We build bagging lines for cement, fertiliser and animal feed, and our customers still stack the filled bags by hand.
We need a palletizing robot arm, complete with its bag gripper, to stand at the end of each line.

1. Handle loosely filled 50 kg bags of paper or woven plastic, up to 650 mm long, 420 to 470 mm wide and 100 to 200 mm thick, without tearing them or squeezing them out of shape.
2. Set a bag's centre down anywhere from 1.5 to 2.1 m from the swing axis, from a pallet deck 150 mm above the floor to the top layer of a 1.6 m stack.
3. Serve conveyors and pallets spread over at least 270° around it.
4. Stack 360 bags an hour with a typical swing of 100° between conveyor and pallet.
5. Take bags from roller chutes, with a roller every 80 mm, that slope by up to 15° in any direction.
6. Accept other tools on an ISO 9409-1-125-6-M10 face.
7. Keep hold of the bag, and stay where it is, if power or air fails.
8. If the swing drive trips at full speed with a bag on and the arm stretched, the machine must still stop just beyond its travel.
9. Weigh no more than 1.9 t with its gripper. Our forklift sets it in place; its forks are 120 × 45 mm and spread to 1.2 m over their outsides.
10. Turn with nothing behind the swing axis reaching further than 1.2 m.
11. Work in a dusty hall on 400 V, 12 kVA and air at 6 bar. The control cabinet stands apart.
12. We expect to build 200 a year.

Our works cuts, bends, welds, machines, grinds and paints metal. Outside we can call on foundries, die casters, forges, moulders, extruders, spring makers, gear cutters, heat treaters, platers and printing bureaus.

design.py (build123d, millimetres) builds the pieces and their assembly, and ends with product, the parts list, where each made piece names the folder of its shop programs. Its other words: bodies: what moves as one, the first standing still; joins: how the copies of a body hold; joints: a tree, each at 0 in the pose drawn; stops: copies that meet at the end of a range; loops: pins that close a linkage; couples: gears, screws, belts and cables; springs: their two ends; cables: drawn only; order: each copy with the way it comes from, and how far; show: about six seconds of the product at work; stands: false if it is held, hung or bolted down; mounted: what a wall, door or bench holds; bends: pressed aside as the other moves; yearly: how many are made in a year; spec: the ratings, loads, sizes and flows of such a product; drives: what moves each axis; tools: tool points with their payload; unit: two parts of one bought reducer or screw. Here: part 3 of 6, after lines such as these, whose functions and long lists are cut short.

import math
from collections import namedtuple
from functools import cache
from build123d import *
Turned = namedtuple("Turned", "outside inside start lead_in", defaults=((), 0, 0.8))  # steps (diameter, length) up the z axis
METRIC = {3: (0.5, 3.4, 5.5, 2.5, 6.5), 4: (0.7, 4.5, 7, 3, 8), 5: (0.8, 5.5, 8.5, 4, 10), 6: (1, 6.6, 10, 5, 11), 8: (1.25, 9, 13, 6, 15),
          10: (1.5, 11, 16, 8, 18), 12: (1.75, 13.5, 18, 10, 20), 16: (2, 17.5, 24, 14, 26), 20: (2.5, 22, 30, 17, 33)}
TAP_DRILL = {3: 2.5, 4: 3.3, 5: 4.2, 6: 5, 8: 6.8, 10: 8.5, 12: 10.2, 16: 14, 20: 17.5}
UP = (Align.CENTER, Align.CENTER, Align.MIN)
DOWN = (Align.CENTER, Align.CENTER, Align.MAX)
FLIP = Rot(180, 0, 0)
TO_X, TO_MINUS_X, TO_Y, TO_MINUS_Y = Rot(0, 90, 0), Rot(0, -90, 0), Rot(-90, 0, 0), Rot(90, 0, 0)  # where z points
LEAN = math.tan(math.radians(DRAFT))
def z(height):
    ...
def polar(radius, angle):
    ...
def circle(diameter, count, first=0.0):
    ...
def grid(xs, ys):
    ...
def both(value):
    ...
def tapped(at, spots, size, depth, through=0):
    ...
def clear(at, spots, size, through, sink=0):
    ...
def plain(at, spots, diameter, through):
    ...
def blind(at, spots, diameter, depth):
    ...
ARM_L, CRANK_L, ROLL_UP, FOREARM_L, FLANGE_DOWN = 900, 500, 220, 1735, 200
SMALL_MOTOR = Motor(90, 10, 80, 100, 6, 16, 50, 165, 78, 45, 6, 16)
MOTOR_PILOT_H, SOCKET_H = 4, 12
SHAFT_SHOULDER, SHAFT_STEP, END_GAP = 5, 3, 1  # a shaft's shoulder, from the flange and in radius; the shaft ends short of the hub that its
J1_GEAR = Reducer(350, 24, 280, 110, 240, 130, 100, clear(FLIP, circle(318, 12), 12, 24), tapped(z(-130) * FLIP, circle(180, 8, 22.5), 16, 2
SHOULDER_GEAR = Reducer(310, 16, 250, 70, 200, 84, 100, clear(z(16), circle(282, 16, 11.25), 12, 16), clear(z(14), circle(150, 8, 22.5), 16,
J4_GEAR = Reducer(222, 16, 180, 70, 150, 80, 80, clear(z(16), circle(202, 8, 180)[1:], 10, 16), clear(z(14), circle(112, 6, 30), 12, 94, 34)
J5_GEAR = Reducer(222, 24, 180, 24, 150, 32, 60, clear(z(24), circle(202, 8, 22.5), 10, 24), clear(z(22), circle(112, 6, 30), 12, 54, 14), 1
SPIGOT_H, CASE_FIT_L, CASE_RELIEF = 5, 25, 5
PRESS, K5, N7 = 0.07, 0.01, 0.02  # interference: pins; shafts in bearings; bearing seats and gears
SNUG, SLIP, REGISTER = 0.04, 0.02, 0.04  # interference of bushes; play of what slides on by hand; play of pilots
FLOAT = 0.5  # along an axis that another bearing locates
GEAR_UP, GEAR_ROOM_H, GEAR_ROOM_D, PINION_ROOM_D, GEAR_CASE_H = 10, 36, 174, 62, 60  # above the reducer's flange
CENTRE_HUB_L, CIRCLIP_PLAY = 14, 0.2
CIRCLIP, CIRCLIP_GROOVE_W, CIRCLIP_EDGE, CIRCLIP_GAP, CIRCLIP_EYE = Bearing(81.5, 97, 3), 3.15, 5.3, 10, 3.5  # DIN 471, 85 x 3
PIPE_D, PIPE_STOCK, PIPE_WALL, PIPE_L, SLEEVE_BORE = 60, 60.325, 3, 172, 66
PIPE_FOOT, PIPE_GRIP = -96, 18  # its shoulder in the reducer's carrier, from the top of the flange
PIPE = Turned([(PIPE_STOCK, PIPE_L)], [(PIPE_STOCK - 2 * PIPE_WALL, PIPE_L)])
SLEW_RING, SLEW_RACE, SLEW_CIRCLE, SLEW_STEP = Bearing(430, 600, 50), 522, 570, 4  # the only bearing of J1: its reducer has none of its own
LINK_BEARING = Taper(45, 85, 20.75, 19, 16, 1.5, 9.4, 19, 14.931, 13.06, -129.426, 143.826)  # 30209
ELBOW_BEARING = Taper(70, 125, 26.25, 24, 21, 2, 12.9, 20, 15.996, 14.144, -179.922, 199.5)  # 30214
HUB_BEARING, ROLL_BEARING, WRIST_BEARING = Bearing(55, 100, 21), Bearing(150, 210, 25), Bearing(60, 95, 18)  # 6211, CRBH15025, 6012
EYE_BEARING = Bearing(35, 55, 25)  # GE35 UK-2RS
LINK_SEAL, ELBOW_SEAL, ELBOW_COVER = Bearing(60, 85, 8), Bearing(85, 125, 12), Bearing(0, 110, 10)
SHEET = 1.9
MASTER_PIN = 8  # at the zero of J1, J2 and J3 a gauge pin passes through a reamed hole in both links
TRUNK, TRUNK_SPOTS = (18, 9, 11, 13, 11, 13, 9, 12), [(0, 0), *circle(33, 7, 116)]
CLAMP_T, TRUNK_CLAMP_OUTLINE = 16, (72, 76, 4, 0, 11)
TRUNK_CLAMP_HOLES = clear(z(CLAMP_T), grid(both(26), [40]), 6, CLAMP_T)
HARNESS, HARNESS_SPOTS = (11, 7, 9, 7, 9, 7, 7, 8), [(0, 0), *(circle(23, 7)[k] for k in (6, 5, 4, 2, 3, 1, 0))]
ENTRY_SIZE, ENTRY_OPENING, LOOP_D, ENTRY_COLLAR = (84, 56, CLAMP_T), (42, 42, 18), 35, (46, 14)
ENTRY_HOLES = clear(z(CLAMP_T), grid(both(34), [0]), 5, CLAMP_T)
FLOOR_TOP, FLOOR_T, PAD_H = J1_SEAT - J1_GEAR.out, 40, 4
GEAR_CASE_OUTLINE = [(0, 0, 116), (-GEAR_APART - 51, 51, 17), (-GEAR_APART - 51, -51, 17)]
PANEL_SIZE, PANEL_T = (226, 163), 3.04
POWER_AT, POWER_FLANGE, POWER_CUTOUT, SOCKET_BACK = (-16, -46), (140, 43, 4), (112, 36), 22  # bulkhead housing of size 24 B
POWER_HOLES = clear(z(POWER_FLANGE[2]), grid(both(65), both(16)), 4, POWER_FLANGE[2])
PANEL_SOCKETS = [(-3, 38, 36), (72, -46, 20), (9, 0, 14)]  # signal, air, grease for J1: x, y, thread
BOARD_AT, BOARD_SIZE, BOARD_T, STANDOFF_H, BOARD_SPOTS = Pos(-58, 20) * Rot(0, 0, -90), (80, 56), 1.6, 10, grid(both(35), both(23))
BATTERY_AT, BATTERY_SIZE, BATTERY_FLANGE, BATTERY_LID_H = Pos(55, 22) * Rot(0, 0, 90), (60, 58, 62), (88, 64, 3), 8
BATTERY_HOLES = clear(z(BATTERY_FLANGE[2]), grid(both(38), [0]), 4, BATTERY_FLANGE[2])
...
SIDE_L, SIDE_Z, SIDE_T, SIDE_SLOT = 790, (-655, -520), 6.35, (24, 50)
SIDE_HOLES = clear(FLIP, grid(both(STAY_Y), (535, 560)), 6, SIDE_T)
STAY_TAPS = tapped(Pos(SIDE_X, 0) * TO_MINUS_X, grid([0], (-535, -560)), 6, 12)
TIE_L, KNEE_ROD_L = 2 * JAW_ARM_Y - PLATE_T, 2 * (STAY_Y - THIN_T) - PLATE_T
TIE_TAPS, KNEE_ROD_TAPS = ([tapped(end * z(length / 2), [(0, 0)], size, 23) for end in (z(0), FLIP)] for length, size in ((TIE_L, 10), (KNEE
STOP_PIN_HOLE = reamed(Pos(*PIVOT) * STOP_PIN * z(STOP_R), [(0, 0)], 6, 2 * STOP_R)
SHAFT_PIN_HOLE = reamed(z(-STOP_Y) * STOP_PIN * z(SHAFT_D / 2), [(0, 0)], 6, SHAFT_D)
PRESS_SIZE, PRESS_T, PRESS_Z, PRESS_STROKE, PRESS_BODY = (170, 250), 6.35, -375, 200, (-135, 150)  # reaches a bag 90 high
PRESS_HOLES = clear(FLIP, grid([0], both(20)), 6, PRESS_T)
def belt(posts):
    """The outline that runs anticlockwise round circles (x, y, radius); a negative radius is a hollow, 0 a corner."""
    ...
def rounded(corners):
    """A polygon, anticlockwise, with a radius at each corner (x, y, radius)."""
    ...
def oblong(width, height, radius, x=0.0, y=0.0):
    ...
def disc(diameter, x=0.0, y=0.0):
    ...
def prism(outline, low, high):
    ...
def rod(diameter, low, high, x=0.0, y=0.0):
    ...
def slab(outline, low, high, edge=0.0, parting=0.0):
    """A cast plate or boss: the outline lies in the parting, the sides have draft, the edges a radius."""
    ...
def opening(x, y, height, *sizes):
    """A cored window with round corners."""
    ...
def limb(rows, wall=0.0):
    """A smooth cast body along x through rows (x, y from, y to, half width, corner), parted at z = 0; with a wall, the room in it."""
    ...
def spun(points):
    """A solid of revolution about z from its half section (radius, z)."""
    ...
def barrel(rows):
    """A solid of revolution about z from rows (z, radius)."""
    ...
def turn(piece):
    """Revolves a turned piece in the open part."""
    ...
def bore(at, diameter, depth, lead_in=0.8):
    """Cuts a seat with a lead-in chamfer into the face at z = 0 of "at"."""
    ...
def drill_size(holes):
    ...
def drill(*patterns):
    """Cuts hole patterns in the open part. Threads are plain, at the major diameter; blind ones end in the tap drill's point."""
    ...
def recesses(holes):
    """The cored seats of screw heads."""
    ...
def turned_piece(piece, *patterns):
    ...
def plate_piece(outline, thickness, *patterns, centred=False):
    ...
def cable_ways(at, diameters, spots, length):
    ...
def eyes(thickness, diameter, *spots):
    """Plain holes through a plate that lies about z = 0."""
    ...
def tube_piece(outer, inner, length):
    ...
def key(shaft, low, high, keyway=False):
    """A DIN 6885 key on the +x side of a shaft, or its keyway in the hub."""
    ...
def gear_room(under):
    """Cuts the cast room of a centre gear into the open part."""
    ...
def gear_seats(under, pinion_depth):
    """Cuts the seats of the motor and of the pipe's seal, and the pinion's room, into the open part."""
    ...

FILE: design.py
def make_connector_panel():
    sockets = [plain(z(PANEL_T), [(x, y)], d + 0.5, PANEL_T) for x, y, d in PANEL_SOCKETS]
    with BuildPart() as panel:
        extrude(oblong(*PANEL_SIZE, 6), PANEL_T)
        extrude(BATTERY_AT * oblong(BATTERY_SIZE[0] + 1, BATTERY_SIZE[1] + 1, 3), PANEL_T, mode=Mode.SUBTRACT)
        extrude(oblong(*POWER_CUTOUT, 2, *POWER_AT), PANEL_T, mode=Mode.SUBTRACT)
        drill(PANEL_HOLES, PANEL_BOARD_HOLES, PANEL_BATTERY_HOLES, PANEL_POWER_HOLES, EARTH_HOLE, *sockets)
    return panel.part


def make_battery_board():
    return plate_piece(oblong(*BOARD_SIZE, 0), BOARD_T, plain(z(BOARD_T), BOARD_SPOTS, 3.2, BOARD_T))


def make_turret_hatch():
    return plate_piece(oblong(*HATCH_SIZE), SHEET, HATCH_HOLES, HATCH_BLOCK_HOLES)


def make_motor_hatch():
    with BuildPart() as hatch:
        extrude(oblong(*MOTOR_HATCH_SIZE), SHEET)
        extrude(HATCH_ENTRY * oblong(*ENTRY_OPENING), -SHEET, mode=Mode.SUBTRACT)
        drill(MOTOR_HATCH_HOLES, clear(HATCH_ENTRY, ENTRY_HOLES.spots, 5, SHEET))
    return hatch.part


def make_window_cover():
    return plate_piece(oblong(*WINDOW_COVER, 8), SHEET, WINDOW_HOLES, *(plain(z(SHEET), [(x, y)], d + 0.5, SHEET) for x, y, d in WINDOW_GLANDS))


def make_motor_plate():
    return turned_piece(MOTOR_PLATE, PLATE_HOLES, PLATE_TAPS, GREASE_TAPS)


def make_fork_pocket():
    with BuildPart() as pocket:
        with BuildSketch():
            RectangleRounded(POCKET_W, POCKET_H, POCKET_WALL + 2)
            RectangleRounded(POCKET_W - 2 * POCKET_WALL, POCKET_H - 2 * POCKET_WALL, 2, mode=Mode.SUBTRACT)
        extrude(amount=POCKET_L / 2, both=True)
        drill(POCKET_HOLES)
    return pocket.part


def make_pocket_foot():
    with BuildPart() as foot:
        extrude(rounded(BRACKET_OUTLINE), BRACKET_T)
        Hole(MOTOR_PLATE.outside[1][0] / 2 + 1.5)
        drill(BRACKET_HOLES, BRACKET_HEAD_HOLES)
    return foot.part


def make_pocket_rib():
    return plate_piece(rounded([(0, RIB_ROOT[0], 0), (RIB_L, RIB_TIP[0], 0), (RIB_L, RIB_TIP[1], 0), (0, RIB_ROOT[1], 0)]), RIB_T, centred=True)


def make_pocket_web():
    start, end = WEB_T * math.tan(WEB_SLOPE), RIB_L / math.cos(WEB_SLOPE)
    return plate_piece(oblong(end - start, 2 * RIB_X, 0, (start + end) / 2), WEB_T)


def make_anchor_pin():
    return turned_piece(ANCHOR_PIN, ANCHOR_PIN_HOLES, PIN_END_TAP)


def make_keeper():
    return turned_piece(KEEPER)


# ================================================================ lower arm, crank, rear link
@cache
def lower_arm_solid():
    with BuildPart() as arm:
        add(limb(ARM_ROWS))
        add(slab(disc(2 * HUB_R), *both(HUB_FACE - 3), 8))
        add(slab(disc(SHOULDER_GEAR.carrier + 14), -HUB_FACE, 0))
        add(slab(disc(2 * EAR_R, ARM_L), *both(EAR_FACE - 3), 8))
        add(slab(disc(2 * EAR_R - 30, ARM_L), *both(EAR_FACE)))
        add(slab(rounded(STOP_BOSS), *both(STOP_BOSS_HALF), 2.5))
        add([ARM_ENTRY * prism(oblong(*ARM_ENTRY_PAD), -16, 0), ARM_BUFFER_TAP.at * rod(DECK_BUFFER[0] + 10, -18, 0)])
        add(TO_MINUS_Y * prism(oblong(400, 2 * EAR_IN, 22, CROTCH + 200), *both(200)), mode=Mode.SUBTRACT)
        add(prism(rounded(CRANK_POCKET), CRANK_POCKET_FROM, EAR_FACE), mode=Mode.SUBTRACT)
    return arm.part


@cache
def lower_arm_room():
    with BuildPart() as room:
        add(limb([(60, *ARM_ROWS[0][1:]), *ARM_ROWS[1:-2], (CROTCH - 16, *ARM_ROWS[-2][1:])], ARM_WALL))
        add(prism(Face(rounded(CRANK_POCKET).outer_wire().offset_2d(ARM_WALL)), CRANK_POCKET_FROM - ARM_WALL, EAR_FACE), mode=Mode.SUBTRACT)  # walls close the box round the crank's pocket
        add(rod(2 * HUB_ROOM_R + 16, -HUB_FACE, HUB_WALL - HUB_FACE), mode=Mode.SUBTRACT)
        add(rod(2 * HUB_ROOM_R, HUB_WALL - HUB_FACE, HUB_FACE + 5))
        add(rod(CAST_BORE, -HUB_FACE - 10, 0))
        add(prism(rounded(STOP_BOSS_ROOM), *both(STOP_BOSS_HALF - ARM_WALL)))
        add(ARM_ENTRY * prism(Face(oblong(*ARM_ENTRY_PAD).outer_wire().offset_2d(-ARM_WALL)), -30, -ARM_WALL))  # the wall stays even behind the harness's pad
        add([ARM_ENTRY * prism(oblong(*ENTRY_OPENING), -30, 10), opening(*ARM_TOP_SLOT)])
        add(rod(ELBOW_SEAL.bore - 7, *both(EAR_FACE + 10), ARM_L))
        add(rod(EAR_RELIEF_D, *both(EAR_FACE - EAR_FIT_L), ARM_L))
    return room.part


def make_lower_arm():
    with BuildPart() as arm:
        add(lower_arm_solid())
        add(lower_arm_room(), mode=Mode.SUBTRACT)
        bore(z(-HUB_FACE) * FLIP, SHOULDER_GEAR.spigot, HUB_PIN_SEAT)
        for ear in EARS:
            bore(ear * z(EAR_FACE), ELBOW_SEAL.bore, EAR_FIT_L)
        drill(*ARM_TAPS, ARM_MASTER, *ARM_TOOLING)
    return arm.part


@cache
def crank_solid():
    with BuildPart() as crank:
        add(slab(belt(CRANK_OUTLINE), WEB_IN, WEB_OUT, 6, WEB_IN))
        add(slab(disc(2 * CRANK_HUB_R), CRANK_HUB_IN, HUB_FACE, 0, WEB_IN))
        add(slab(disc(PIN_BOSS_D, CRANK_L), PIN_BOSS_IN, PIN_BOSS_IN + PIN_BOSS_T, 0, WEB_IN))
    return crank.part


def make_crank():
    with BuildPart() as crank:
        add(crank_solid())
        add(rod(CAST_BORE, 0, HUB_FACE), mode=Mode.SUBTRACT)
        bore(z(HUB_FACE), SHOULDER_GEAR.spigot, SPIGOT_H + 1)
        bore(z(CRANK_HUB_IN) * FLIP, HUB_BEARING.outer + SLIP, HUB_BEARING.width + FLOAT)
        bore(CRANK_PIN_FACE, PIN_SEAT, PIN_BOSS_T)
        drill(*CRANK_HOLES, CRANK_TOOLING)
    return crank.part


def make_counterweight():
    return plate_piece(rounded(WEIGHT_OUTLINE), WEIGHT_T, WEIGHT_HOLES)


def make_outer_weight():
    return plate_piece(rounded(WEIGHT_OUTLINE), WEIGHT_T, WEIGHT_TAPS)


@cache
def rear_link_solid():
    with BuildPart() as link:
        add(limb(LINK_ROWS))
        add([slab(disc(2 * LINK_EYE_R, x), *both(LINK_W / 2)) for x in (0, ARM_L)])
    return link.part


def make_rear_link():
    with BuildPart() as link:
        add(rear_link_solid())
        for x in (0, ARM_L):
            add(rod(LINK_SHOULDER_D, *both(LINK_W), x), mode=Mode.SUBTRACT)
            for side in (z(0), FLIP):
                bore(Pos(x, 0) * side * z(LINK_W / 2), LINK_BEARING.outer - N7, LINK_W / 2 - LINK_CONE + LINK_BEARING.width)
        drill(LINK_TOOLING, *LINK_TAPS)
    return link.part


def make_hub_pin():
    return turned_piece(HUB_PIN)


def make_elbow_pin():
    return turned_piece(ELBOW_PIN, ELBOW_PIN_HOLES, PIN_END_TAP, ELBOW_GREASE_WAY, ELBOW_GREASE_TAP)


def make_elbow_shim():
    return plate_piece(disc(ELBOW_FLANGE_D), SHIM_T, plain(z(SHIM_T), [(0, 0)], ELBOW_SEAL.bore + 1, SHIM_T), clear(z(SHIM_T), ELBOW_PIN_HOLES.spots, 10, SHIM_T))


def make_link_pin():
    return turned_piece(LINK_PIN, LINK_PIN_HOLES, LINK_PIN_TAP)


def make_link_spacer():
    return turned_piece(LINK_SPACER)


def make_link_cap():
    return turned_piece(LINK_CAP, LINK_CAP_TAP, LINK_CAP_HOLES)


# ================================================================ balancers
def make_balancer_tube():
    return turned_piece(CAN, *CAN_HOLES)


def make_balancer_head():
    return turned_piece(CAN_HEAD, JACK_TAPS, *HEAD_TAPS)


def make_balancer_cap():
    return turned_piece(CAN_CAP, VENT_HOLES)


def make_balancer_eye():
    with BuildPart() as eye:
        extrude(belt([(0, 0, EYE_R), (-EYE_FOOT, 24, 0), (-EYE_FOOT, -24, 0)]), EYE_T / 2, both=True)
        Hole(EYE_SHOULDER_D / 2)
        bore(FLIP * z(EYE_T / 2), EYE_BEARING.outer - N7, (EYE_T + EYE_RING_W) / 2)
    return eye.part

def make_pull_rod():
    return turned_piece(PULL_ROD)


def make_piston():
    return turned_piece(PISTON, SPANNER_HOLES)


def make_guide_bar():
    return turned_piece(GUIDE_BAR)


def make_outer_spring():
    return tube_piece(OUTER_SPRING[1], OUTER_SPRING[1] - 2 * OUTER_SPRING[0], SPRING_TO - SPRING_FROM)


def make_inner_spring():
    return tube_piece(INNER_SPRING[1], INNER_SPRING[1] - 2 * INNER_SPRING[0], SPRING_TO - SPRING_FROM)


# ================================================================ elbow, forearm, wrist
def elbow_tail():
    """The lever that the rear link pulls on."""
    with BuildPart() as tail:
        extrude(z(TAIL_IN + PAD_H) * belt(TAIL_OUTLINE), HOUSING_HALF, dir=(0, 0, 1))
        split(bisect_by=Plane(TAIL_BACK), keep=Keep.BOTTOM)
        fillet([edge for edge in tail.faces().sort_by(Axis.Z)[-1].edges() if edge.center().X < -90], 6)
    return tail.part


@cache
def elbow_housing_solid():
    with BuildPart() as housing:
        add(Pos(0, ROLL_UP) * TO_X * barrel(BARREL_ROWS))
        add(slab(rounded(KNUCKLE_OUTLINE), *both(HOUSING_HALF - PAD_H), 8))
        add(slab(disc(KNUCKLE_PAD_D), *both(HOUSING_HALF)))
        add(elbow_tail())
        add(slab(disc(PIN_BOSS_D, -CRANK_L), TAIL_IN, TAIL_IN + PIN_BOSS_T, 0, TAIL_IN))
        add(prism(oblong(*TAIL_FOOT), TAIL_IN + PAD_H, TAIL_TIP - 12))
        add(slab(disc(*SIDE_PAD), HOUSING_HALF, SIDE_PAD_FACE, 0, HOUSING_HALF))
        add(slab(disc(*NEAR_PAD), -SIDE_PAD_FACE, 0, 5))
        add(slab(rounded(TOP_LUG), *both(TOP_LUG_HALF), 5))
    return housing.part


@cache
def elbow_housing_room():
    with BuildPart() as room:
        add(prism(rounded(KNUCKLE_ROOM), *both(KNUCKLE_ROOM_HALF)))
        add([opening(*FRONT_WINDOW), opening(*REAR_WINDOW), opening(*KNUCKLE_SLOT), opening(*NECK_ROOM)])
        add(rod(ELBOW_SHOULDER_D, *both(HOUSING_HALF + 10)))
        add(Pos(0, ROLL_UP) * TO_X * rod(J4_GEAR.body - 6, BARREL_BACK - 10, BARREL_FRONT + 10))
    return room.part


def make_elbow_housing():
    with BuildPart() as housing:
        add(elbow_housing_solid())
        add(elbow_housing_room(), mode=Mode.SUBTRACT)
        for side in (z(0), FLIP):
            bore(side * z(HOUSING_HALF), ELBOW_BEARING.outer - N7, HOUSING_HALF - ELBOW_CONE + ELBOW_BEARING.width)
            bore(side * z(ELBOW_CONE - ELBOW_BEARING.width), ELBOW_COVER.outer, ELBOW_CONE - ELBOW_BEARING.width - ELBOW_COVER_IN)
        bore(TAIL_PIN_FACE, PIN_SEAT, PIN_BOSS_T)
        bore(J4_SEAT, J4_GEAR.body, CASE_FIT_L + 2)
        bore(Pos(BARREL_FRONT, ROLL_UP) * TO_X, ROLL_BEARING.outer + SLIP, ROLL_BEARING.width + FLOAT)
        drill(*HOUSING_HOLES, *SIDE_TOOLING, *END_TOOLING)
        drill(NEAR_PAD_SPOT_FACES, TOP_LUG_SPOT_FACES)
    return housing.part


@cache
def gear_case_casting():
    with BuildPart() as case:
        add(slab(belt(GEAR_CASE_OUTLINE), 0, GEAR_CASE_H))
        gear_room(0)
    return case.part


def make_gear_case():
    with BuildPart() as case:
        add(gear_case_casting())
        bore(FLIP, J4_GEAR.body, SPIGOT_H + 1)
        gear_seats(0, GEAR_CASE_H - GEAR_UP + 2)
        drill(GEAR_CASE_HOLES, GEAR_CASE_TAPS, GEAR_GREASE_TAPS)
    return case.part


def make_roll_shaft():
    return turned_piece(ROLL_SHAFT, ROLL_HOLES, ROLL_TAPS, ROLL_MARK)


@cache
def forearm_solid():
    with BuildPart() as forearm:
        add(TO_X * barrel(FOREARM_ROWS))
        add(limb(COLLAR_ROWS))
        add(limb(NECK_ROWS))
        add([slab(oblong(end - start, 2 * half, 14, (start + end) / 2), *both(PAD_FACE), 3) for start, end, half in FOREARM_PADS])
        add([slab(disc(FOREARM_BOSS_D, *spot), -PAD_FACE, -TUBE_R + 10, 2, -TUBE_R + 10) for spot in FOREARM_BOSSES])
    return forearm.part


def forearm_room():
    with BuildPart() as room:
        add([TO_X * barrel(FOREARM_ROOM), HAND_HOLE * prism(oblong(*HAND_HOLE_SIZE), -40, 10), *recesses(FOREARM_TOOLING)])
        add(limb(COLLAR_ROWS, 19))
        add(limb([*NECK_ROWS[:-1], (FOREARM_TO - 34, *NECK_ROWS[-1][1:])], 14))
    return room.part


def make_forearm():
    with BuildPart() as forearm:
        add(forearm_solid())
        add(forearm_room(), mode=Mode.SUBTRACT)
        bore(FOREARM_REAR_TAPS.at, FOREARM_BORE, SPIGOT_H + 1)
        bore(FOREARM_FRONT_TAPS.at, FRONT_BORE, SPIGOT_H + 1)
        drill(FOREARM_REAR_TAPS, FOREARM_FRONT_TAPS, FOREARM_TOOLING, *FOREARM_PAD_TAPS)
        drill(PAD_SPOT_FACES)
    return forearm.part


def make_forearm_cover():
    return plate_piece(oblong(*HAND_COVER_SIZE), SHEET, HAND_COVER_HOLES)


def slotted_profile(length, *patterns):
    with BuildPart() as bar:
        with BuildSketch():
            RectangleRounded(PROFILE, PROFILE, 2)
            Circle(TAP_DRILL[8] / 2, mode=Mode.SUBTRACT)
            lip = PROFILE / 2 - SLOT_LIP
            side = [(PROFILE / 2, SLOT_MOUTH / 2), (lip, SLOT_MOUTH / 2), (lip, SLOT_W / 2), (lip - 2, SLOT_W / 2), (SLOT_FLOOR, SLOT_MOUTH / 2)]
            with PolarLocations(0, 4):
                Polygon(*side, *((x, -y) for x, y in side[::-1]), align=None, mode=Mode.SUBTRACT)
        extrude(amount=length)
        if patterns:
            drill(*patterns)
    return bar.part


def make_outrigger_post():
    return slotted_profile(POST_TO - POST_FROM, POST_HOLES, POST_BAR_HOLE, POST_PIN_HOLES)


def make_outrigger_bar():
    return slotted_profile(BAR_L, BAR_END_TAP, BAR_CLIP_HOLE, BAR_PIN_HOLES)


def cheek_outline(nose, inset=0.0, corner=22):
    """A wrist cheek or its cover, from the fork's root round the wrist axis."""
    x, y = FORK_ROOT + corner, ROOT_HALF - corner
    return belt([(0, 0, nose - inset), (x, y, corner - inset), (x, -y, corner - inset)])


@cache
def fork_solid():
    with BuildPart() as fork:
        add(slab(cheek_outline(FAR_R, corner=0), FORK_IN, FORK_FACE, 0, FORK_IN))
        add(slab(cheek_outline(NEAR_R, corner=0), -FORK_FACE, -FORK_IN, 0, -FORK_IN))
        add(prism(oblong(FORK_CROTCH - FORK_ROOT, 2 * ROOT_HALF, 0, (FORK_CROTCH + FORK_ROOT) / 2), *both(FORK_IN)))
        add(Plane.YZ * prism(rounded([(ROOT_HALF, -FORK_IN, 0), (ROOT_HALF + FORK_IN * LEAN, 0, 0), (ROOT_HALF, FORK_IN, 0), (-ROOT_HALF, FORK_IN, 0),
                                      (-ROOT_HALF - FORK_IN * LEAN, 0, 0), (-ROOT_HALF, -FORK_IN, 0)]), FORK_ROOT, FORK_CROTCH))
    return fork.part


@cache
def fork_room():
    with BuildPart() as room:
        add(Plane.YZ * prism(oblong(*FORK_ROOM, 20), FORK_ROOT + FORK_WALL, FORK_CROTCH + 10))
        add(Plane.YZ * rod(FORK_BORE - 6, FORK_ROOT - 15, FORK_CROTCH))
        add(prism(oblong(*J5_WINDOW, 10, J5_MOTOR_X), *both(FORK_FACE + 10)))
        add(rod(J5_GEAR.body - 6, FORK_IN - 10, FORK_FACE + 10))
        add(rod(WRIST_BEARING.outer - 8, -FORK_FACE - 10, 10 - FORK_IN))
    return room.part


def make_fork():
    with BuildPart() as fork:
        add(fork_solid())
        add(Pos(FORK_ROOT, 0) * TO_MINUS_X * barrel([(0, FRONT_BORE / 2 - 0.03), (SPIGOT_H - 1.8, FRONT_BORE / 2 - 0.03), (SPIGOT_H - 1, FRONT_BORE / 2 - 0.83)]))
        add(fork_room(), mode=Mode.SUBTRACT)
        add([FORK_HOLES.at * rod(FORK_BORE, -FORK_WALL - SPIGOT_H, 0), FORK_HOLES.at * rod(FORK_SEAT[0], 0, FORK_SEAT[1])], mode=Mode.SUBTRACT)
        bore(z(FORK_FACE), J5_SEAT_D, FORK_FACE - FORK_IN)
        bore(z(-FORK_FACE) * FLIP, WRIST_BEARING.outer + SLIP, WRIST_BEARING.width + FLOAT)
        drill(FORK_HOLES, FORK_MARK, *FORK_TAPS)
    return fork.part


def dome(nose, height, inset=0.0):
    """A wrist cover's body, which runs down to the fork's root."""
    with BuildPart() as body:
        add(slab(cheek_outline(nose, inset + 1), 0, height - inset, 18 - inset))
        ramp = rounded([(FORK_ROOT - 1, height - 20 - inset, 0), (FORK_ROOT + COVER_RAMP, height + 1 - inset, 0), (FORK_ROOT - 1, height + 1, 0)])
        add(TO_MINUS_Y * prism(ramp, *both(FAR_R)), mode=Mode.SUBTRACT)
    return body.part


def cover_room(nose, height, holes):
    """The room in a cover, less a boss for each screw."""
    with BuildPart() as room:
        add(dome(nose, height, COVER_WALL))
        add([slab(disc(COVER_BOSS_D, *spot), 0, height, 0, height) for spot in holes.spots], mode=Mode.SUBTRACT)
    return room.part


def cover_casting(nose, height, holes):
    with BuildPart() as cover:
        add(dome(nose, height))
        add(cover_room(nose, height, holes), mode=Mode.SUBTRACT)
    return cover.part


def make_cable_cover():
    with BuildPart() as cover:
        add(cover_casting(NEAR_R, NEAR_COVER_H, NEAR_COVER_HOLES))
        drill(NEAR_COVER_HOLES)
    return cover.part


def make_belt_cover():
    with BuildPart() as cover:
        add(cover_casting(FAR_R, FAR_COVER_H, FAR_COVER_HOLES))
        drill(FAR_COVER_HOLES)
    return cover.part


def make_crotch_cover():
    return plate_piece(oblong(*CROTCH_COVER_SIZE, 6), SHEET, CROTCH_HOLES)


def make_belt_plate():
    with BuildPart() as plate:
        extrude(oblong(*J5_PLATE_SIZE, 12), J5_PLATE_T)
        bore(FLIP, SMALL_MOTOR.pilot, J5_PLATE_T)
        with BuildSketch():
            with Locations(*J5_PLATE_HOLES.spots):
                SlotCenterToCenter(BELT_TAKE_UP, drill_size(J5_PLATE_HOLES))
        extrude(amount=J5_PLATE_T, mode=Mode.SUBTRACT)
        drill(J5_PLATE_TAPS)
    return plate.part


@cache
def wrist_housing_solid():
    with BuildPart() as housing:
        add(barrel(WRIST_ROWS))
        add(TO_Y * rod(2 * WRIST_BARREL_R, *both(WRIST_HALF)))
        add([Pos(0, y) * TO_MINUS_Y * prism(rounded(outline), *both(t / 2)) for y, t, outline in WRIST_RIBS])
    return housing.part


@cache
def wrist_housing_room():
    with BuildPart() as room:
        add(prism(oblong(WRIST_ROOM, WRIST_ROOM, 38), WRIST_FOOT - 10, WRIST_BARREL_R + 10))
        add(TO_Y * rod(WRIST_BEARING.bore - 8, *both(WRIST_HALF + 10)))
    return room.part


def make_wrist_housing():
    with BuildPart() as housing:
        add(wrist_housing_solid())
        add(wrist_housing_room(), mode=Mode.SUBTRACT)
        bore(z(WRIST_FOOT) * FLIP, WRIST_PILOT, SPIGOT_H + 1)
        bore(TO_MINUS_Y * z(WRIST_HALF), J5_GEAR.spigot, SPIGOT_H + 1)
        bore(TO_Y * z(WRIST_HALF), TRUNNION_SEAT, TRUNNION_IN + 3)
        drill(*WRIST_TAPS, *WRIST_HOLES)
    return housing.part


def make_trunnion():
    return turned_piece(TRUNNION)


def make_coil_drum():
    """It lines the trunnion, on whose end it lies at z = 0; the leads leave by the slot and wind on the outside."""
    length = sum(length for _, length in TRUNNION.outside)
    with BuildPart() as drum:
        turn(Turned([(TRUNNION.inside[0][0] - 0.3, length), (COIL_DRUM.outer, COIL_DRUM.width)], start=-length, lead_in=0.5))
        Hole(LEAD_INSERT[0] / 2)
        add(rod(COIL_DRUM.bore, 1, COIL_DRUM.width), mode=Mode.SUBTRACT)
        inner, outer = drum.edges().filter_by(GeomType.CIRCLE).group_by(SortBy.RADIUS)[0].sort_by(Axis.Z)
        fillet([inner, outer], 1.5)
        add(Plane.YZ * prism(oblong(COIL_SLOT, 2 * COIL_DRUM.width, 0, 2, COIL_DRUM.width + 1), 0, COIL_DRUM.outer), mode=Mode.SUBTRACT)
        fillet([edge for edge in drum.edges().filter_by(Axis.Z) if edge.center().Z > 0 and abs(edge.center().Y) > 1], 1.4)
    return drum.part


def make_wrist_adapter():
    return turned_piece(ADAPTER, ADAPTER_HOLES, ADAPTER_MARK, *ADAPTER_TAPS)


def make_tool_flange():
    return turned_piece(TOOL_FLANGE, TOOL_FLANGE_HOLES, TOOL_FLANGE_MARK, *TOOL_FLANGE_TAPS)


# ================================================================ gripper
def make_stem_flange():
    with BuildPart() as flange:
        turn(MOUNT)
        with BuildSketch():
            with Locations(*TOOL_DOWEL):
                SlotCenterToCenter(*DOWEL_SLOT)
        extrude(amount=-MOUNT_T, mode=Mode.SUBTRACT)
        drill(MOUNT_HOLES)
    return flange.part


def make_stem_foot():
    return turned_piece(MOUNT, *STEM_FOOT_HOLES)


def make_stem():
    return tube_piece(STEM_D, STEM_D - 2 * STEM_WALL, STEM_L)


def make_yoke():
    side = [(YOKE_END_HALF, -BEAM_Y - BEAM / 2, 6), (YOKE_HALF_W, -105, 40), (YOKE_HALF_W, 105, 40), (YOKE_END_HALF, BEAM_Y + BEAM / 2, 6)]
    return plate_piece(rounded(side + [(-x, -y, r) for x, y, r in side]), YOKE_T, plain(z(YOKE_T), [(0, 0)], TOOL_PILOT + 0.6, YOKE_T), YOKE_HOLES, YOKE_STEM_HOLES, *YOKE_TAPS)


def make_beam():
    with BuildPart() as beam:
        Box(BEAM_L, BEAM, BEAM)
        drill(*BEAM_TAPS)
    return beam.part


def make_end_bar():
    with BuildPart() as bar:
        Box(END_BAR, END_BAR_L, END_BAR)
        drill(END_BAR_HOLES, END_BAR_TAPS)
    return bar.part


def make_tray():
    front, back = END_BAR_X - END_BAR / 2, TRAY_SPOTS[0][0] + 14
    return plate_piece(oblong(back - front, BOX_SIZE[1] - 16, 6, (back + front) / 2), TRAY_T, *TRAY_HOLES, plain(Pos(BOX_X, 0, TRAY_T), [HOSE_HOLE[1:]], HOSE_HOLE[0], TRAY_T))


def make_slider():
    with BuildPart() as slider:
        with Locations((0, BEAM_Y, SLIDER_Z[0])):
            Box(SLIDER_L, SLIDER_W, SLIDER_Z[1] - SLIDER_Z[0], align=UP)
        with Locations((0, BEAM_Y, BEAM_Z)):
            Box(SLIDER_L, BEAM + SLIDER_PLAY, BEAM, mode=Mode.SUBTRACT)
        drill(SLIDER_CAP_TAPS, SLIDER_FOOT_TAPS)
    return slider.part


def make_slider_cap():
    return plate_piece(oblong(SLIDER_L, SLIDER_W, 0), SLIDER_CAP_T, SLIDER_CAP_HOLES)


def make_cross_plate():
    return plate_piece(oblong(*CROSS_SIZE, 3, SLIDER_X), CROSS_T, CROSS_HANGER_HOLES, CROSS_STAY_HOLES, CROSS_LUG_HOLES, CROSS_SLIDER_HOLES, CROSS_BUFFER_TAP, CROSS_END_TAPS)


def make_hanger():
    with BuildPart() as hanger:
        extrude(belt(HANGER_OUTLINE), THICK_T / 2, both=True)
        bore(Pos(*PIVOT, THICK_T / 2), JAW_BUSH.outer, THICK_T)
        drill(HANGER_TAPS, HANGER_HOLES)
    return hanger.part


def make_cylinder_lug():
    return plate_piece(belt(CYLINDER_LUG_OUTLINE), PLATE_T, CYLINDER_LUG_EYE, CYLINDER_LUG_TAPS, centred=True)


def make_stay_lug():
    return plate_piece(belt(STAY_LUG_OUTLINE), PLATE_T, eyes(PLATE_T, STAY_HOLE, STAY_TOP), STAY_LUG_TAPS, centred=True)


def make_stay_link():
    return plate_piece(belt([(*STAY_TOP, STAY_R), (*KNEE, STAY_R)]), THIN_T, eyes(THIN_T, STAY_HOLE, STAY_TOP, KNEE), centred=True)


def make_stay():
    return plate_piece(belt(STAY_OUTLINE), PLATE_T, eyes(PLATE_T, STAY_HOLE, KNEE), STAY_TAPS, centred=True)


def make_knee_rod():
    with BuildPart() as bar:
        Cylinder(KNEE_ROD_D / 2, KNEE_ROD_L)
        drill(*KNEE_ROD_TAPS)
    return bar.part


def make_side_plate():
    with BuildPart() as plate:
        with BuildSketch():
            with Locations((0, sum(SIDE_Z) / 2)):
                RectangleRounded(SIDE_L, SIDE_Z[1] - SIDE_Z[0], 6)
            with Locations(*grid(TINE_YS, [SIDE_Z[0]])):
                SlotOverall(2 * SIDE_SLOT[1], SIDE_SLOT[0], rotation=90, mode=Mode.SUBTRACT)
        extrude(amount=SIDE_T)
        drill(SIDE_HOLES)
    return plate.part


def make_sensor_post():
    return plate_piece(rounded(SENSOR_POST_OUTLINE), PLATE_T, SENSOR_HOLES, SENSOR_POST_HOLES, centred=True)


def make_jaw_shaft():
    with BuildPart() as shaft:
        Cylinder(SHAFT_D / 2, 2 * SHAFT_HALF)
        drill(SHAFT_PIN_HOLE)
    return shaft.part

def make_jaw_arm():
    return plate_piece(belt(JAW_OUTLINE), PLATE_T, eyes(PLATE_T, SHAFT_D + 0.3, PIVOT), eyes(PLATE_T, 11, EAR), eyes(PLATE_T, JAW_WINDOW[2], JAW_WINDOW[:2]), centred=True)


def make_jaw_lever():
    return plate_piece(belt([(*PIVOT, 24), (*LEVER_END, 13)]), PLATE_T, eyes(PLATE_T, SHAFT_D + 0.3, PIVOT), LEVER_EYE, centred=True)


def make_stop_lever():
    return plate_piece(belt([(*PIVOT, STOP_R), (*STOP_END, STOP_R)]), PLATE_T, eyes(PLATE_T, SHAFT_D + 0.3, PIVOT), STOP_PIN_HOLE, centred=True)


def make_tie_rod():
    with BuildPart() as bar:
        Cylinder(TIE_D / 2, TIE_L)
        drill(*TIE_TAPS)
    return bar.part


def make_tine_bar():
    with BuildPart() as bar:
        Box(TINE_BAR, TINE_BAR_L, TINE_BAR)
        Box(TINE_BAR - 2 * TINE_BAR_WALL, TINE_BAR_L, TINE_BAR - 2 * TINE_BAR_WALL, mode=Mode.SUBTRACT)
        drill(TINE_SCREW_HOLES, TINE_HOLES)
    return bar.part


def make_tine():
    with BuildPart() as tine:
        with BuildLine(Plane.XZ):
            FilletPolyline((TINE_X, BAR_TOP - TINE_BAR_WALL), (TINE_X, TINE_Z), (TINE_TIP, TINE_Z), radius=TINE_BEND)
        with BuildSketch(Plane(TINE_TAP.at)):
            Circle(TINE_D / 2)
        sweep()
        drill(TINE_TAP)
    return tine.part


def make_press_plate():
    return plate_piece(oblong(*PRESS_SIZE, 25), PRESS_T, PRESS_HOLES)


# ================================================================ bought parts
@cache
def screw(size, length):
    _, _, head, across, _ = METRIC[size]
    with BuildPart() as part:
        Cylinder(size / 2, length, align=DOWN)
        Cylinder(head / 2, size, align=UP)
        with BuildSketch(Plane.XY.offset(size)):
            RegularPolygon(across / 2, 6, major_radius=False)
        extrude(amount=-0.55 * size, mode=Mode.SUBTRACT)
    return part.part


@cache
def button_screw(size, length):
    r, height = 0.875 * size, 0.55 * size
    with BuildPart() as part:
        Cylinder(size / 2, length, align=DOWN)
        add(barrel([(0, r), (0.15 * height, r), (0.6 * height, 0.78 * r), (height, 0.42 * r)]))
        with BuildSketch(Plane.XY.offset(height)):
            RegularPolygon(size / 3, 6, major_radius=False)
        extrude(amount=-0.35 * size, mode=Mode.SUBTRACT)
    return part.part


@cache
def shoulder_screw():
    """ISO 7379, 12 x 25 with M10."""
    with BuildPart() as part:
        turn(Turned([(10, 16), (CLEVIS_PIN - 0.03, CLEVIS_W), (18, 9)], start=-CLEVIS_W - 16, lead_in=0))
        with BuildSketch(Plane.XY.offset(9)):
            RegularPolygon(3, 6, major_radius=False)
        extrude(amount=-5, mode=Mode.SUBTRACT)
    return part.part


@cache
def nut(size, across, height):
    with BuildPart() as part:
        with BuildSketch():
            RegularPolygon(across / 2, 6, major_radius=False)
            Circle(size / 2, mode=Mode.SUBTRACT)
        extrude(amount=height)
    return part.part


@cache
def pin(diameter, length):
    with BuildPart() as part:
        Cylinder(diameter / 2, abs(length), align=UP if length > 0 else DOWN)
    return part.part


@cache
def ring_part(*section):
    """A round part from its half section (radius, z)."""
    with BuildPart() as part:
        add(spun(section))
    return part.part


def washer(b):
    return ring_part((b.bore / 2, 0), (b.outer / 2, 0), (b.outer / 2, b.width), (b.bore / 2, b.width))


def end_cover(b):
    """A rubber-coated steel cup that closes a bore; its floor lies on z = 0."""
    r = b.outer / 2
    return ring_part((0, 0), (r, 0), (r, b.width), (r - 2, b.width), (r - 2, 2), (0, 2))


def bush(b, collar=0.0):
    r, big = b.bore / 2, (b.outer + SNUG) / 2
    return ring_part((r, b.width), (big, b.width), (big, 0), *([(big + 4, 0), (big + 4, -collar)] if collar else []), (r, -collar))


@cache
def taper_cup(b):
    """The cup's back lies on z = 0, the cone's at the bearing's width."""
    slope = math.tan(math.radians(b.angle))
    with BuildPart() as ring:
        Cylinder(b.outer / 2, b.cup_w, align=UP)
        fillet(ring.edges().filter_by(GeomType.CIRCLE).sort_by(Axis.Z)[0], 1.5)
        Cone(0.04 - b.apex * slope, 0.04 + (b.cup_w - b.apex) * slope, b.cup_w, align=UP, mode=Mode.SUBTRACT)
    return ring.part


@cache
def taper_cone(b):
    """The inner ring with its two ribs, the rollers and the cage."""
    half = math.radians(b.angle - b.lean)
    slope, long = math.tan(math.radians(b.lean) - half), 0.68 * b.cone_w
    front, low, high = (b.width - share * b.cone_w for share in (1, 0.87, 0.19))
    r_low, r_high = ((h - b.apex) * slope + 0.05 for h in (low, high))
    rib_low, rib_high = r_low + 0.12 * b.roller, r_high + 0.35 * b.roller
    cage, flare = (b.bore + b.outer) / 4 + 0.2 * b.roller, 0.41 * b.cone_w * math.tan(math.radians(b.lean))
    with BuildPart() as ring:
        with Locations(z((low + high) / 2)):
            Cone(cage - flare, cage + flare, 0.82 * b.cone_w)
            Cone(cage - flare - 0.12 * b.roller, cage + flare - 0.12 * b.roller, 0.82 * b.cone_w, mode=Mode.SUBTRACT)
        with Locations(*[Rot(0, 0, 360 * k / b.rollers) * z(b.apex) * Rot(0, b.lean, 0) * z(b.reach) for k in range(b.rollers)]):
            Cone((b.reach - long / 2) * math.tan(half), (b.reach + long / 2) * math.tan(half), long)
        add(spun([(b.bore / 2, front), (rib_low, front), (rib_low, low), (r_low, low), (r_high, high), (rib_high, high), (rib_high, b.width), (b.bore / 2, b.width)]))
        fillet(ring.edges().filter_by(GeomType.CIRCLE).group_by(Axis.Z)[-1].sort_by(SortBy.RADIUS)[0], b.corner)
    return ring.part


@cache
def ball_ring(b, inner):
    """A ring of a sealed ball bearing; the inner one carries the balls."""
    pitch, ball = (b.outer + b.bore) / 4, 0.15 * (b.outer - b.bore)
    with BuildPart() as part:
        Cylinder(pitch - 0.6 * ball if inner else b.outer / 2, b.width, align=UP)
        Hole(b.bore / 2 if inner else pitch + 0.6 * ball)
        with Locations(z(b.width / 2)):
            Torus(pitch, ball if inner else ball + 0.04, mode=Mode.ADD if inner else Mode.SUBTRACT)
    return part.part


@cache
def roller_ring(b, inner):
    """A ring of a sealed crossed roller bearing; the inner one carries the rollers."""
    pitch, roller = (b.outer + b.bore) / 4, 0.15 * (b.outer - b.bore)
    track = [(pitch + r, b.width / 2 + h) for r, h in circle(2 * (roller if inner else roller + 0.05), 4)]
    with BuildPart() as part:
        Cylinder(pitch - 0.4 * roller if inner else b.outer / 2, b.width, align=UP)
        Hole(b.bore / 2 if inner else pitch + 0.4 * roller)
        add(spun(track), mode=Mode.ADD if inner else Mode.SUBTRACT)
    return part.part


@cache
def circlip():
    """As it sits in its groove, and of even width"""
    with BuildPart() as part:
        with BuildSketch():
            Circle(CIRCLIP.outer / 2)
            Circle(CIRCLIP.bore / 2, mode=Mode.SUBTRACT)
            Rectangle(CIRCLIP_GAP, CIRCLIP.outer, align=(Align.CENTER, Align.MIN), mode=Mode.SUBTRACT)
            with Locations(*(polar((CIRCLIP.bore + CIRCLIP.outer) / 4, 90 + a) for a in both(11))):
                Circle(CIRCLIP_EYE / 2, mode=Mode.SUBTRACT)
        extrude(amount=CIRCLIP.width)
    return part.part


@cache
def eye_ring(inner):
    with BuildPart() as part:
        Cylinder(EYE_BEARING.outer / 2, EYE_BEARING.width if inner else EYE_RING_W)
        Sphere(23.5 if inner else 23.55, mode=Mode.INTERSECT if inner else Mode.SUBTRACT)
        Hole(EYE_BEARING.bore / 2)
    return part.part


def shaft_seal(b):
    """As it sits: its rubber case and its sprung lip are squeezed by the fit. The open side lies on z = 0: it faces the grease, or outward where old grease is to be purged."""
    r, big = b.bore / 2, b.outer / 2
    return ring_part((big, 0), (big, b.width), (r + 1.5, b.width), (r, 2), (r + 1, 0.8), (r + 2.5, 0.8), (r + 3, b.width - 2), (big - 1.5, b.width - 2), (big - 1.5, 0))


@cache
def lock_nut(b):
    with BuildPart() as part:
        Cylinder(b.outer / 2, b.width, align=UP)
        Hole(b.bore / 2)
        with PolarLocations(b.outer / 2, 4):
            Box(5, 6, b.width, align=UP, mode=Mode.SUBTRACT)
    return part.part


def slewing_ring(inner):
    race, mid, top = SLEW_RACE / 2, (SLEW_RING.width + SLEW_STEP) / 2, SLEW_RING.width + SLEW_STEP
    with BuildPart() as part:
        if inner:
            add(spun([(SLEW_RING.bore / 2, SLEW_STEP), (race - 1, SLEW_STEP), (race - 1, mid - 12), (race + 11, mid), (race - 1, mid + 12), (race - 1, top), (SLEW_RING.bore / 2, top)]))
        else:
            rim = (SLEW_RING.outer - REGISTER) / 2
            add(spun([(rim, 0), (race, 0), (race, mid - 11.1), (race + 11.1, mid), (race, mid + 11.1), (race, SLEW_RING.width), (rim - 2, SLEW_RING.width), (rim, SLEW_RING.width - 2)]))
        drill(*((SLEW_TAPS, SLEW_BREAST_HOLES) if inner else (SLEW_HOLES, blind(z(SLEW_RING.width), J1_MASTER, MASTER_PIN, 12))))
    return part.part


def motor_holes(m):
    return clear(z(m.flange), circle(m.circle, 4, 45), m.bolt, m.flange)


def end_tap(m):
    """The DIN 332 thread in the end of a motor's shaft."""
    return tapped(z(-m.shaft_l) * FLIP, [(0, 0)], m.end_screw, 2 * m.end_screw + 3)


def sockets(m):
    """The feet of a motor's power and coder sockets."""
    return [Pos(0, 3 - m.frame / 2, m.body_l - 0.8 * m.plug) * TO_MINUS_Y, Pos(0, -m.cap / 2, m.body_l + m.cap_l / 2 + 2) * TO_MINUS_Y]


def rotor_section(m, gap=0.0):
    """Journals and magnet core, as (z, radius), then the journals' radius and the brake's height."""
    r, core, brake = m.shaft / 2 + SHAFT_STEP + gap / 10, 0.27 * m.frame + gap, 0.78 * m.body_l
    return [(m.flange + 10 - gap, r), (m.flange + 10 - gap, core), (brake - 18 + gap, core), (brake - 18 + gap, r)], r, brake


@cache
def stator(m):
    """Servo motor: the flange's face lies on z = 0, the shaft points to -z."""
    rows, r, brake = rotor_section(m, 0.5)
    with BuildPart() as part:
        extrude(oblong(m.frame, m.frame, 0.1 * m.frame), m.flange)
        Cylinder(m.pilot / 2 - 0.02, MOTOR_PILOT_H, align=DOWN)
        with BuildSketch():
            RegularPolygon(m.frame / 2 - 3, 8, major_radius=False, rotation=22.5)
        extrude(amount=m.body_l)
        add(sockets(m)[0] * rod(m.plug, 0, SOCKET_H))
        add(barrel([(-MOTOR_PILOT_H, r), *rows, (brake - 8, r), (brake - 8, 0.36 * m.frame), (m.body_l, 0.36 * m.frame)]), mode=Mode.SUBTRACT)
        drill(motor_holes(m))
    return part.part


@cache
def rotor(m):
    rows, r, brake = rotor_section(m)
    end = (m.shaft - SLIP) / 2
    with BuildPart() as part:
        add(barrel([(-m.shaft_l, end), (-SHAFT_SHOULDER, end), (-SHAFT_SHOULDER, r), *rows, (brake - 6, r), (brake - 6, 0.33 * m.frame), (brake - 0.3, 0.33 * m.frame), (brake - 0.3, r),
                    (m.body_l + 12, r), (m.body_l + 12, 0.3 * m.cap), (m.body_l + 14, 0.3 * m.cap)]))
        add(key(m.shaft, -m.shaft_l, 0.8 * m.shaft + 6 - m.shaft_l))
        drill(end_tap(m))
    return part.part


def motor_brake(m):
    r, big, low = m.shaft / 2 + 4, 0.36 * m.frame, rotor_section(m)[2]
    return ring_part((r, low), (big, low), (big, m.body_l), (r, m.body_l))


@cache
def pulse_coder(m):
    """Its cap has a rim, a boss for the socket, and four flutes with the screws at their feet."""
    rim = m.body_l + m.cap_l / 4
    with BuildPart() as part:
        add(rod(m.cap - 6, m.body_l, m.body_l + m.cap_l))
        fillet(part.edges().sort_by(Axis.Z)[-1], m.cap_l / 8)
        add([rod(m.cap, m.body_l, rim), prism(oblong(m.plug + 20, m.cap / 2 - 2, 3, 0, -m.cap / 4), m.body_l, m.body_l + m.cap_l - 3)])
        add([rod(m.cap / 8, rim, m.body_l + m.cap_l, *spot) for spot in circle(0.9 * m.cap, 4, 45)], mode=Mode.SUBTRACT)
        add([rod(m.cap / 16, rim, rim + 4, *spot) for spot in circle(0.9 * m.cap, 4, 45)])
        add(sockets(m)[1] * rod(m.plug, -3, SOCKET_H))
        add(rod(0.7 * m.cap, m.body_l, m.body_l + m.cap_l / 2), mode=Mode.SUBTRACT)
    return part.part


@cache
def elbow_plug(size):
    """A keyed round plug, on the wrist's motors in a square hood; its lead leaves toward -y."""
    with BuildPart() as part:
        if size == SMALL_MOTOR.plug:
            extrude(oblong(2 * size, 2 * size, 3), SOCKET_H + 1.1 * size)
        else:
            Cylinder(size / 2 + 3, SOCKET_H + 1.1 * size, align=UP)
            fillet(part.edges().sort_by(Axis.Z)[-1], size / 6)
            add(z(SOCKET_H + size / 2) * TO_MINUS_Y * rod(0.7 * size, 0, size))
        Cylinder(size / 2, SOCKET_H, align=UP, mode=Mode.SUBTRACT)
    return part.part


def race_section(g, gap=0.0):
    """A reducer's carrier with its cycloid discs and, in all but that of J1, two main bearings, as (z, radius)."""
    r, low, top = g.carrier / 2 + gap, 4 - g.body_l, g.flange_t - 2
    return [(low - gap, r), (low + 5 - gap, r + 5), (top - 9 + gap, r + 5), (top - 4 + gap, r)], r, top


@cache
def reducer_case(g):
    rows, r, _ = race_section(g, FLOAT if g is J1_GEAR else 0.06)
    fit, pilot = min(CASE_FIT_L, g.body_l), 0 if g is J5_GEAR else SPIGOT_H
    with BuildPart() as part:
        Cylinder(g.flange / 2, g.flange_t, align=UP)
        add(rod(g.body - 0.04, -fit, g.flange_t + pilot))
        Cylinder(g.body / 2 - CASE_RELIEF, g.body_l, align=DOWN)
        add(barrel([(-g.body_l, r), *rows, (g.flange_t + SPIGOT_H, r)]), mode=Mode.SUBTRACT)
        drill(g.case_holes)
    return part.part


@cache
def reducer_carrier(g):
    rows, r, top = race_section(g)
    with BuildPart() as part:
        add(barrel([(-g.out - SPIGOT_H, g.spigot / 2 - 0.02), (-g.out, g.spigot / 2 - 0.02), (-g.out, r), *rows, (top, r)]))
        add(barrel([(h + 0.1 * math.copysign(1, k - 2.5), r + 0.05) for k, (h, r) in enumerate(input_section(g, top))]), mode=Mode.SUBTRACT)
        if g.hub > SLEEVE_BORE:
            add(rod(PIPE_D - PRESS, g.flange_t + PIPE_FOOT, top), mode=Mode.SUBTRACT)
            Hole(PIPE.inside[0][0] / 2)
        if g is J1_GEAR:
            drill(plain(z(top), J1_GREASE_WAY, 6, top + g.out))
        drill(g.carrier_holes)
    return part.part


def input_section(g, top):
    """A reducer's input with its sun gear, as (z, radius)."""
    r, low = g.hub / 2, max(-g.out, g.flange_t + PIPE_FOOT) + PIPE_GRIP
    return [(low, r), (low + 6, r), (low + 6, r + 4), (low + 18, r + 4), (low + 18, r), (top, r)]


@cache
def reducer_input(g, top, motor=None):
    """With a motor: bored and keywayed for its shaft. Without: with key and collar, hollow and grooved for a gear or tapped for a pulley's end screw."""
    with BuildPart() as part:
        if motor:
            add(barrel(input_section(g, top)))
            add([rod(motor.shaft, top - motor.shaft_l, top), key(motor.shaft, top - motor.shaft_l, top, keyway=True)], mode=Mode.SUBTRACT)
        elif g.hub > SLEEVE_BORE:
            seat = g.flange_t + GEAR_UP
            add([barrel(input_section(g, seat)), rod(g.hub + 6, seat - 4, seat), rod(g.hub - REGISTER, seat, top), key(g.hub, seat, seat + CENTRE_HUB_L)])
            chamfer(part.edges().sort_by(Axis.Z)[-1], 0.8)
            with BuildSketch(z(top - CIRCLIP_EDGE)):
                Circle(g.hub / 2)
                Circle(CIRCLIP.bore / 2, mode=Mode.SUBTRACT)
            extrude(amount=-CIRCLIP_GROOVE_W, mode=Mode.SUBTRACT)
            Hole(SLEEVE_BORE / 2)
        else:
            seat = top + END_GAP - PULLEY_W
            add([barrel(input_section(g, seat)), rod(g.hub + 6, seat - 4, seat), rod(g.hub - SLIP, seat, top), key(g.hub, seat, top)])
            drill(J5_INPUT_TAP)
    return part.part


@cache
def pulley(d):
    """Only the small one has flanges, so the slack belt slides over the other; its hub reaches the motor shaft's shoulder."""
    hub = PULLEY_FROM - FORK_FACE - SHAFT_SHOULDER if d == min(PULLEY_DS) else 0
    with BuildPart() as part:
        turn(Turned([(30, hub), (d + 5, 1.5), (d, PULLEY_W - 3), (d + 5, 1.5)] if hub else [(d, PULLEY_W)], [(SMALL_MOTOR.shaft, hub + PULLEY_W)], -hub, 0))
        add(key(SMALL_MOTOR.shaft, -hub, PULLEY_W, keyway=True), mode=Mode.SUBTRACT)
    return part.part


def timing_belt():
    with BuildPart() as part:
        for back, mode in ((BELT_T, Mode.ADD), (0, Mode.SUBTRACT)):
            extrude(belt([(x, 0, d / 2 + back) for x, d in zip((J5_MOTOR_X, 0), PULLEY_DS)]), BELT_W / 2, both=True, mode=mode)
    return part.part


@cache
def fitting(thread, length, across, *nose, way=0.0):
    """A threaded fitting: hexagon on z = 0, thread toward -z, a nose of steps (diameter, length) above, and a way through."""
    with BuildPart() as part:
        turn(Turned([(thread, length + 5), *nose], start=-length, lead_in=0))
        with BuildSketch():
            RegularPolygon(across / 2, 6, major_radius=False)
        extrude(amount=5)
        if way:
            Hole(way / 2)
    return part.part


def buffer(diameter, height, stud, length):
    return ring_part((0, -length), (stud / 2, -length), (stud / 2, 0), (diameter / 2, 0), (diameter / 2, height - 3), (diameter / 2 - 3, height), (0, height))


def grommet(diameter, wall):
    r, hole = diameter / 2 - 3, diameter / 2
    return ring_part((r, -2), (hole + 2, -2), (hole + 2, 0), (hole, 0), (hole, wall), (hole + 3, wall), (hole + 3, wall + 3), (r, wall + 3))


@cache
def unit_block(size, *patterns, align=DOWN):
    with BuildPart() as part:
        Box(*size, align=align)
        fillet(part.edges().filter_by(Axis.Z), 3)
        drill(*patterns)
    return part.part


def power_socket():
    """Its flange lies on the panel, and its modules reach through it."""
    with BuildPart() as part:
        extrude(oblong(*POWER_FLANGE[:2], 4), POWER_FLANGE[2])
        extrude(oblong(POWER_CUTOUT[0] + 8, POWER_FLANGE[1], 4), 28)
        extrude(oblong(POWER_CUTOUT[0] - 1, POWER_CUTOUT[1] - 1, 2), -SOCKET_BACK)
        add(prism(oblong(*POWER_CUTOUT, 2), 18, 28), mode=Mode.SUBTRACT)
        drill(POWER_HOLES)
    return part.part


@cache
def entry_frame():
    with BuildPart() as part:
        add(unit_block(ENTRY_SIZE, ENTRY_HOLES, *cable_ways(z(CLAMP_T), HARNESS, HARNESS_SPOTS, CLAMP_T), align=UP))
        turn(Turned([ENTRY_COLLAR], [(LOOP_D, ENTRY_COLLAR[1])], CLAMP_T, 0))
    return part.part


@cache
def trunk_clamp():
    return plate_piece(oblong(*TRUNK_CLAMP_OUTLINE), CLAMP_T, TRUNK_CLAMP_HOLES, *cable_ways(z(CLAMP_T), TRUNK, TRUNK_SPOTS, CLAMP_T))


@cache
def tail_clamp():
    face = Pos(-CLAMP_T / 2, 0, TAIL_CLAMP_UP) * Rot(0, 180, 0) * Plane.YZ.location
    return unit_block(TAIL_CLAMP_SIZE, TAIL_CLAMP_HOLES, *cable_ways(face, HARNESS, HARNESS_SPOTS, CLAMP_T), align=UP)


def lead_clamp():
    return unit_block(LEAD_CLAMP_SIZE, LEAD_CLAMP_HOLES, *cable_ways(Plane.YZ.offset(CLAMP_T / 2).location, HARNESS[2:4], grid([0], LEAD_UPS), CLAMP_T), align=UP)


def lead_insert():
    return plate_piece(disc(LEAD_INSERT[0] + SNUG), CLAMP_T, *cable_ways(z(CLAMP_T), HARNESS[2:4], LEAD_SPOTS, CLAMP_T))


@cache
def earth_lug():
    """A crimped ring terminal; its barrel points to -y."""
    d, start, end = LUG_BARREL
    with BuildPart() as part:
        extrude(belt([(0, 0, EARTH_LUG.outer / 2), (0, -start, d / 3)]), EARTH_LUG.width, dir=(0, 0, 1))
        add(z(d / 2 + 0.2) * TO_MINUS_Y * rod(d, start, end))
        Hole(EARTH_LUG.bore / 2)
    return part.part


def battery_case():
    """It stands through the panel, so that the cells are changed from outside."""
    with BuildPart() as part:
        add(prism(oblong(*BATTERY_SIZE[:2], 3), -BATTERY_SIZE[2], BATTERY_LID_H))
        extrude(oblong(*BATTERY_FLANGE[:2], 4), BATTERY_FLANGE[2])
        drill(BATTERY_HOLES)
    return part.part


@cache
def conduit_clip():
    with BuildPart() as part:
        with BuildSketch(Plane.YZ):
            with Locations((0, CLIP_UP / 2)):
                Rectangle(CONDUIT_D + 16, CLIP_UP)
            with Locations((0, CLIP_UP)):
                Circle(CONDUIT_D / 2 + 8)
                Circle(CONDUIT_D / 2 + 1, mode=Mode.SUBTRACT)
        extrude(amount=PROFILE / 2, both=True)
        drill(CLIP_TAP)
    return part.part


@cache
def jaw_sensor():
    with BuildPart() as part:
        add(unit_block(SENSOR_SIZE, SENSOR_TAPS, align=UP))
        add(rod(8, SENSOR_SIZE[2], SENSOR_SIZE[2] + 1, 0, -LENS_DOWN))
    return part.part


def valve_box():
    with BuildPart() as part:
        extrude(oblong(*BOX_SIZE[:2], 6), BOX_SIZE[2])
        add(prism(oblong(BOX_SIZE[0] - 2 * BOX_WALL, BOX_SIZE[1] - 2 * BOX_WALL, 3), BOX_WALL, BOX_SIZE[2]), mode=Mode.SUBTRACT)
        with Locations(*LID_SPOTS):
            Box(14, 14, BOX_SIZE[2], align=UP)
        add([GLAND * rod(40, -BOX_WALL, 0), BOX_VENT * rod(BOX_VENT_D, -BOX_WALL, 0)], mode=Mode.SUBTRACT)
        add(prism(disc(*HOSE_HOLE), 0, BOX_WALL), mode=Mode.SUBTRACT)
        drill(LID_TAPS, clear(Rot(0, 180, 0), BOX_SPOTS, 6, BOX_WALL))
    return part.part


def box_lid():
    with BuildPart() as part:
        extrude(oblong(BOX_SIZE[0] + 4, BOX_SIZE[1] + 4, 7), LID_H)
        fillet(part.edges().group_by(Axis.Z)[-1], 2)
        Box(BOX_SIZE[0] - 36, BOX_SIZE[1] - 8, LID_H - BOX_WALL, align=UP, mode=Mode.SUBTRACT)
        drill(LID_HOLES)
    return part.part
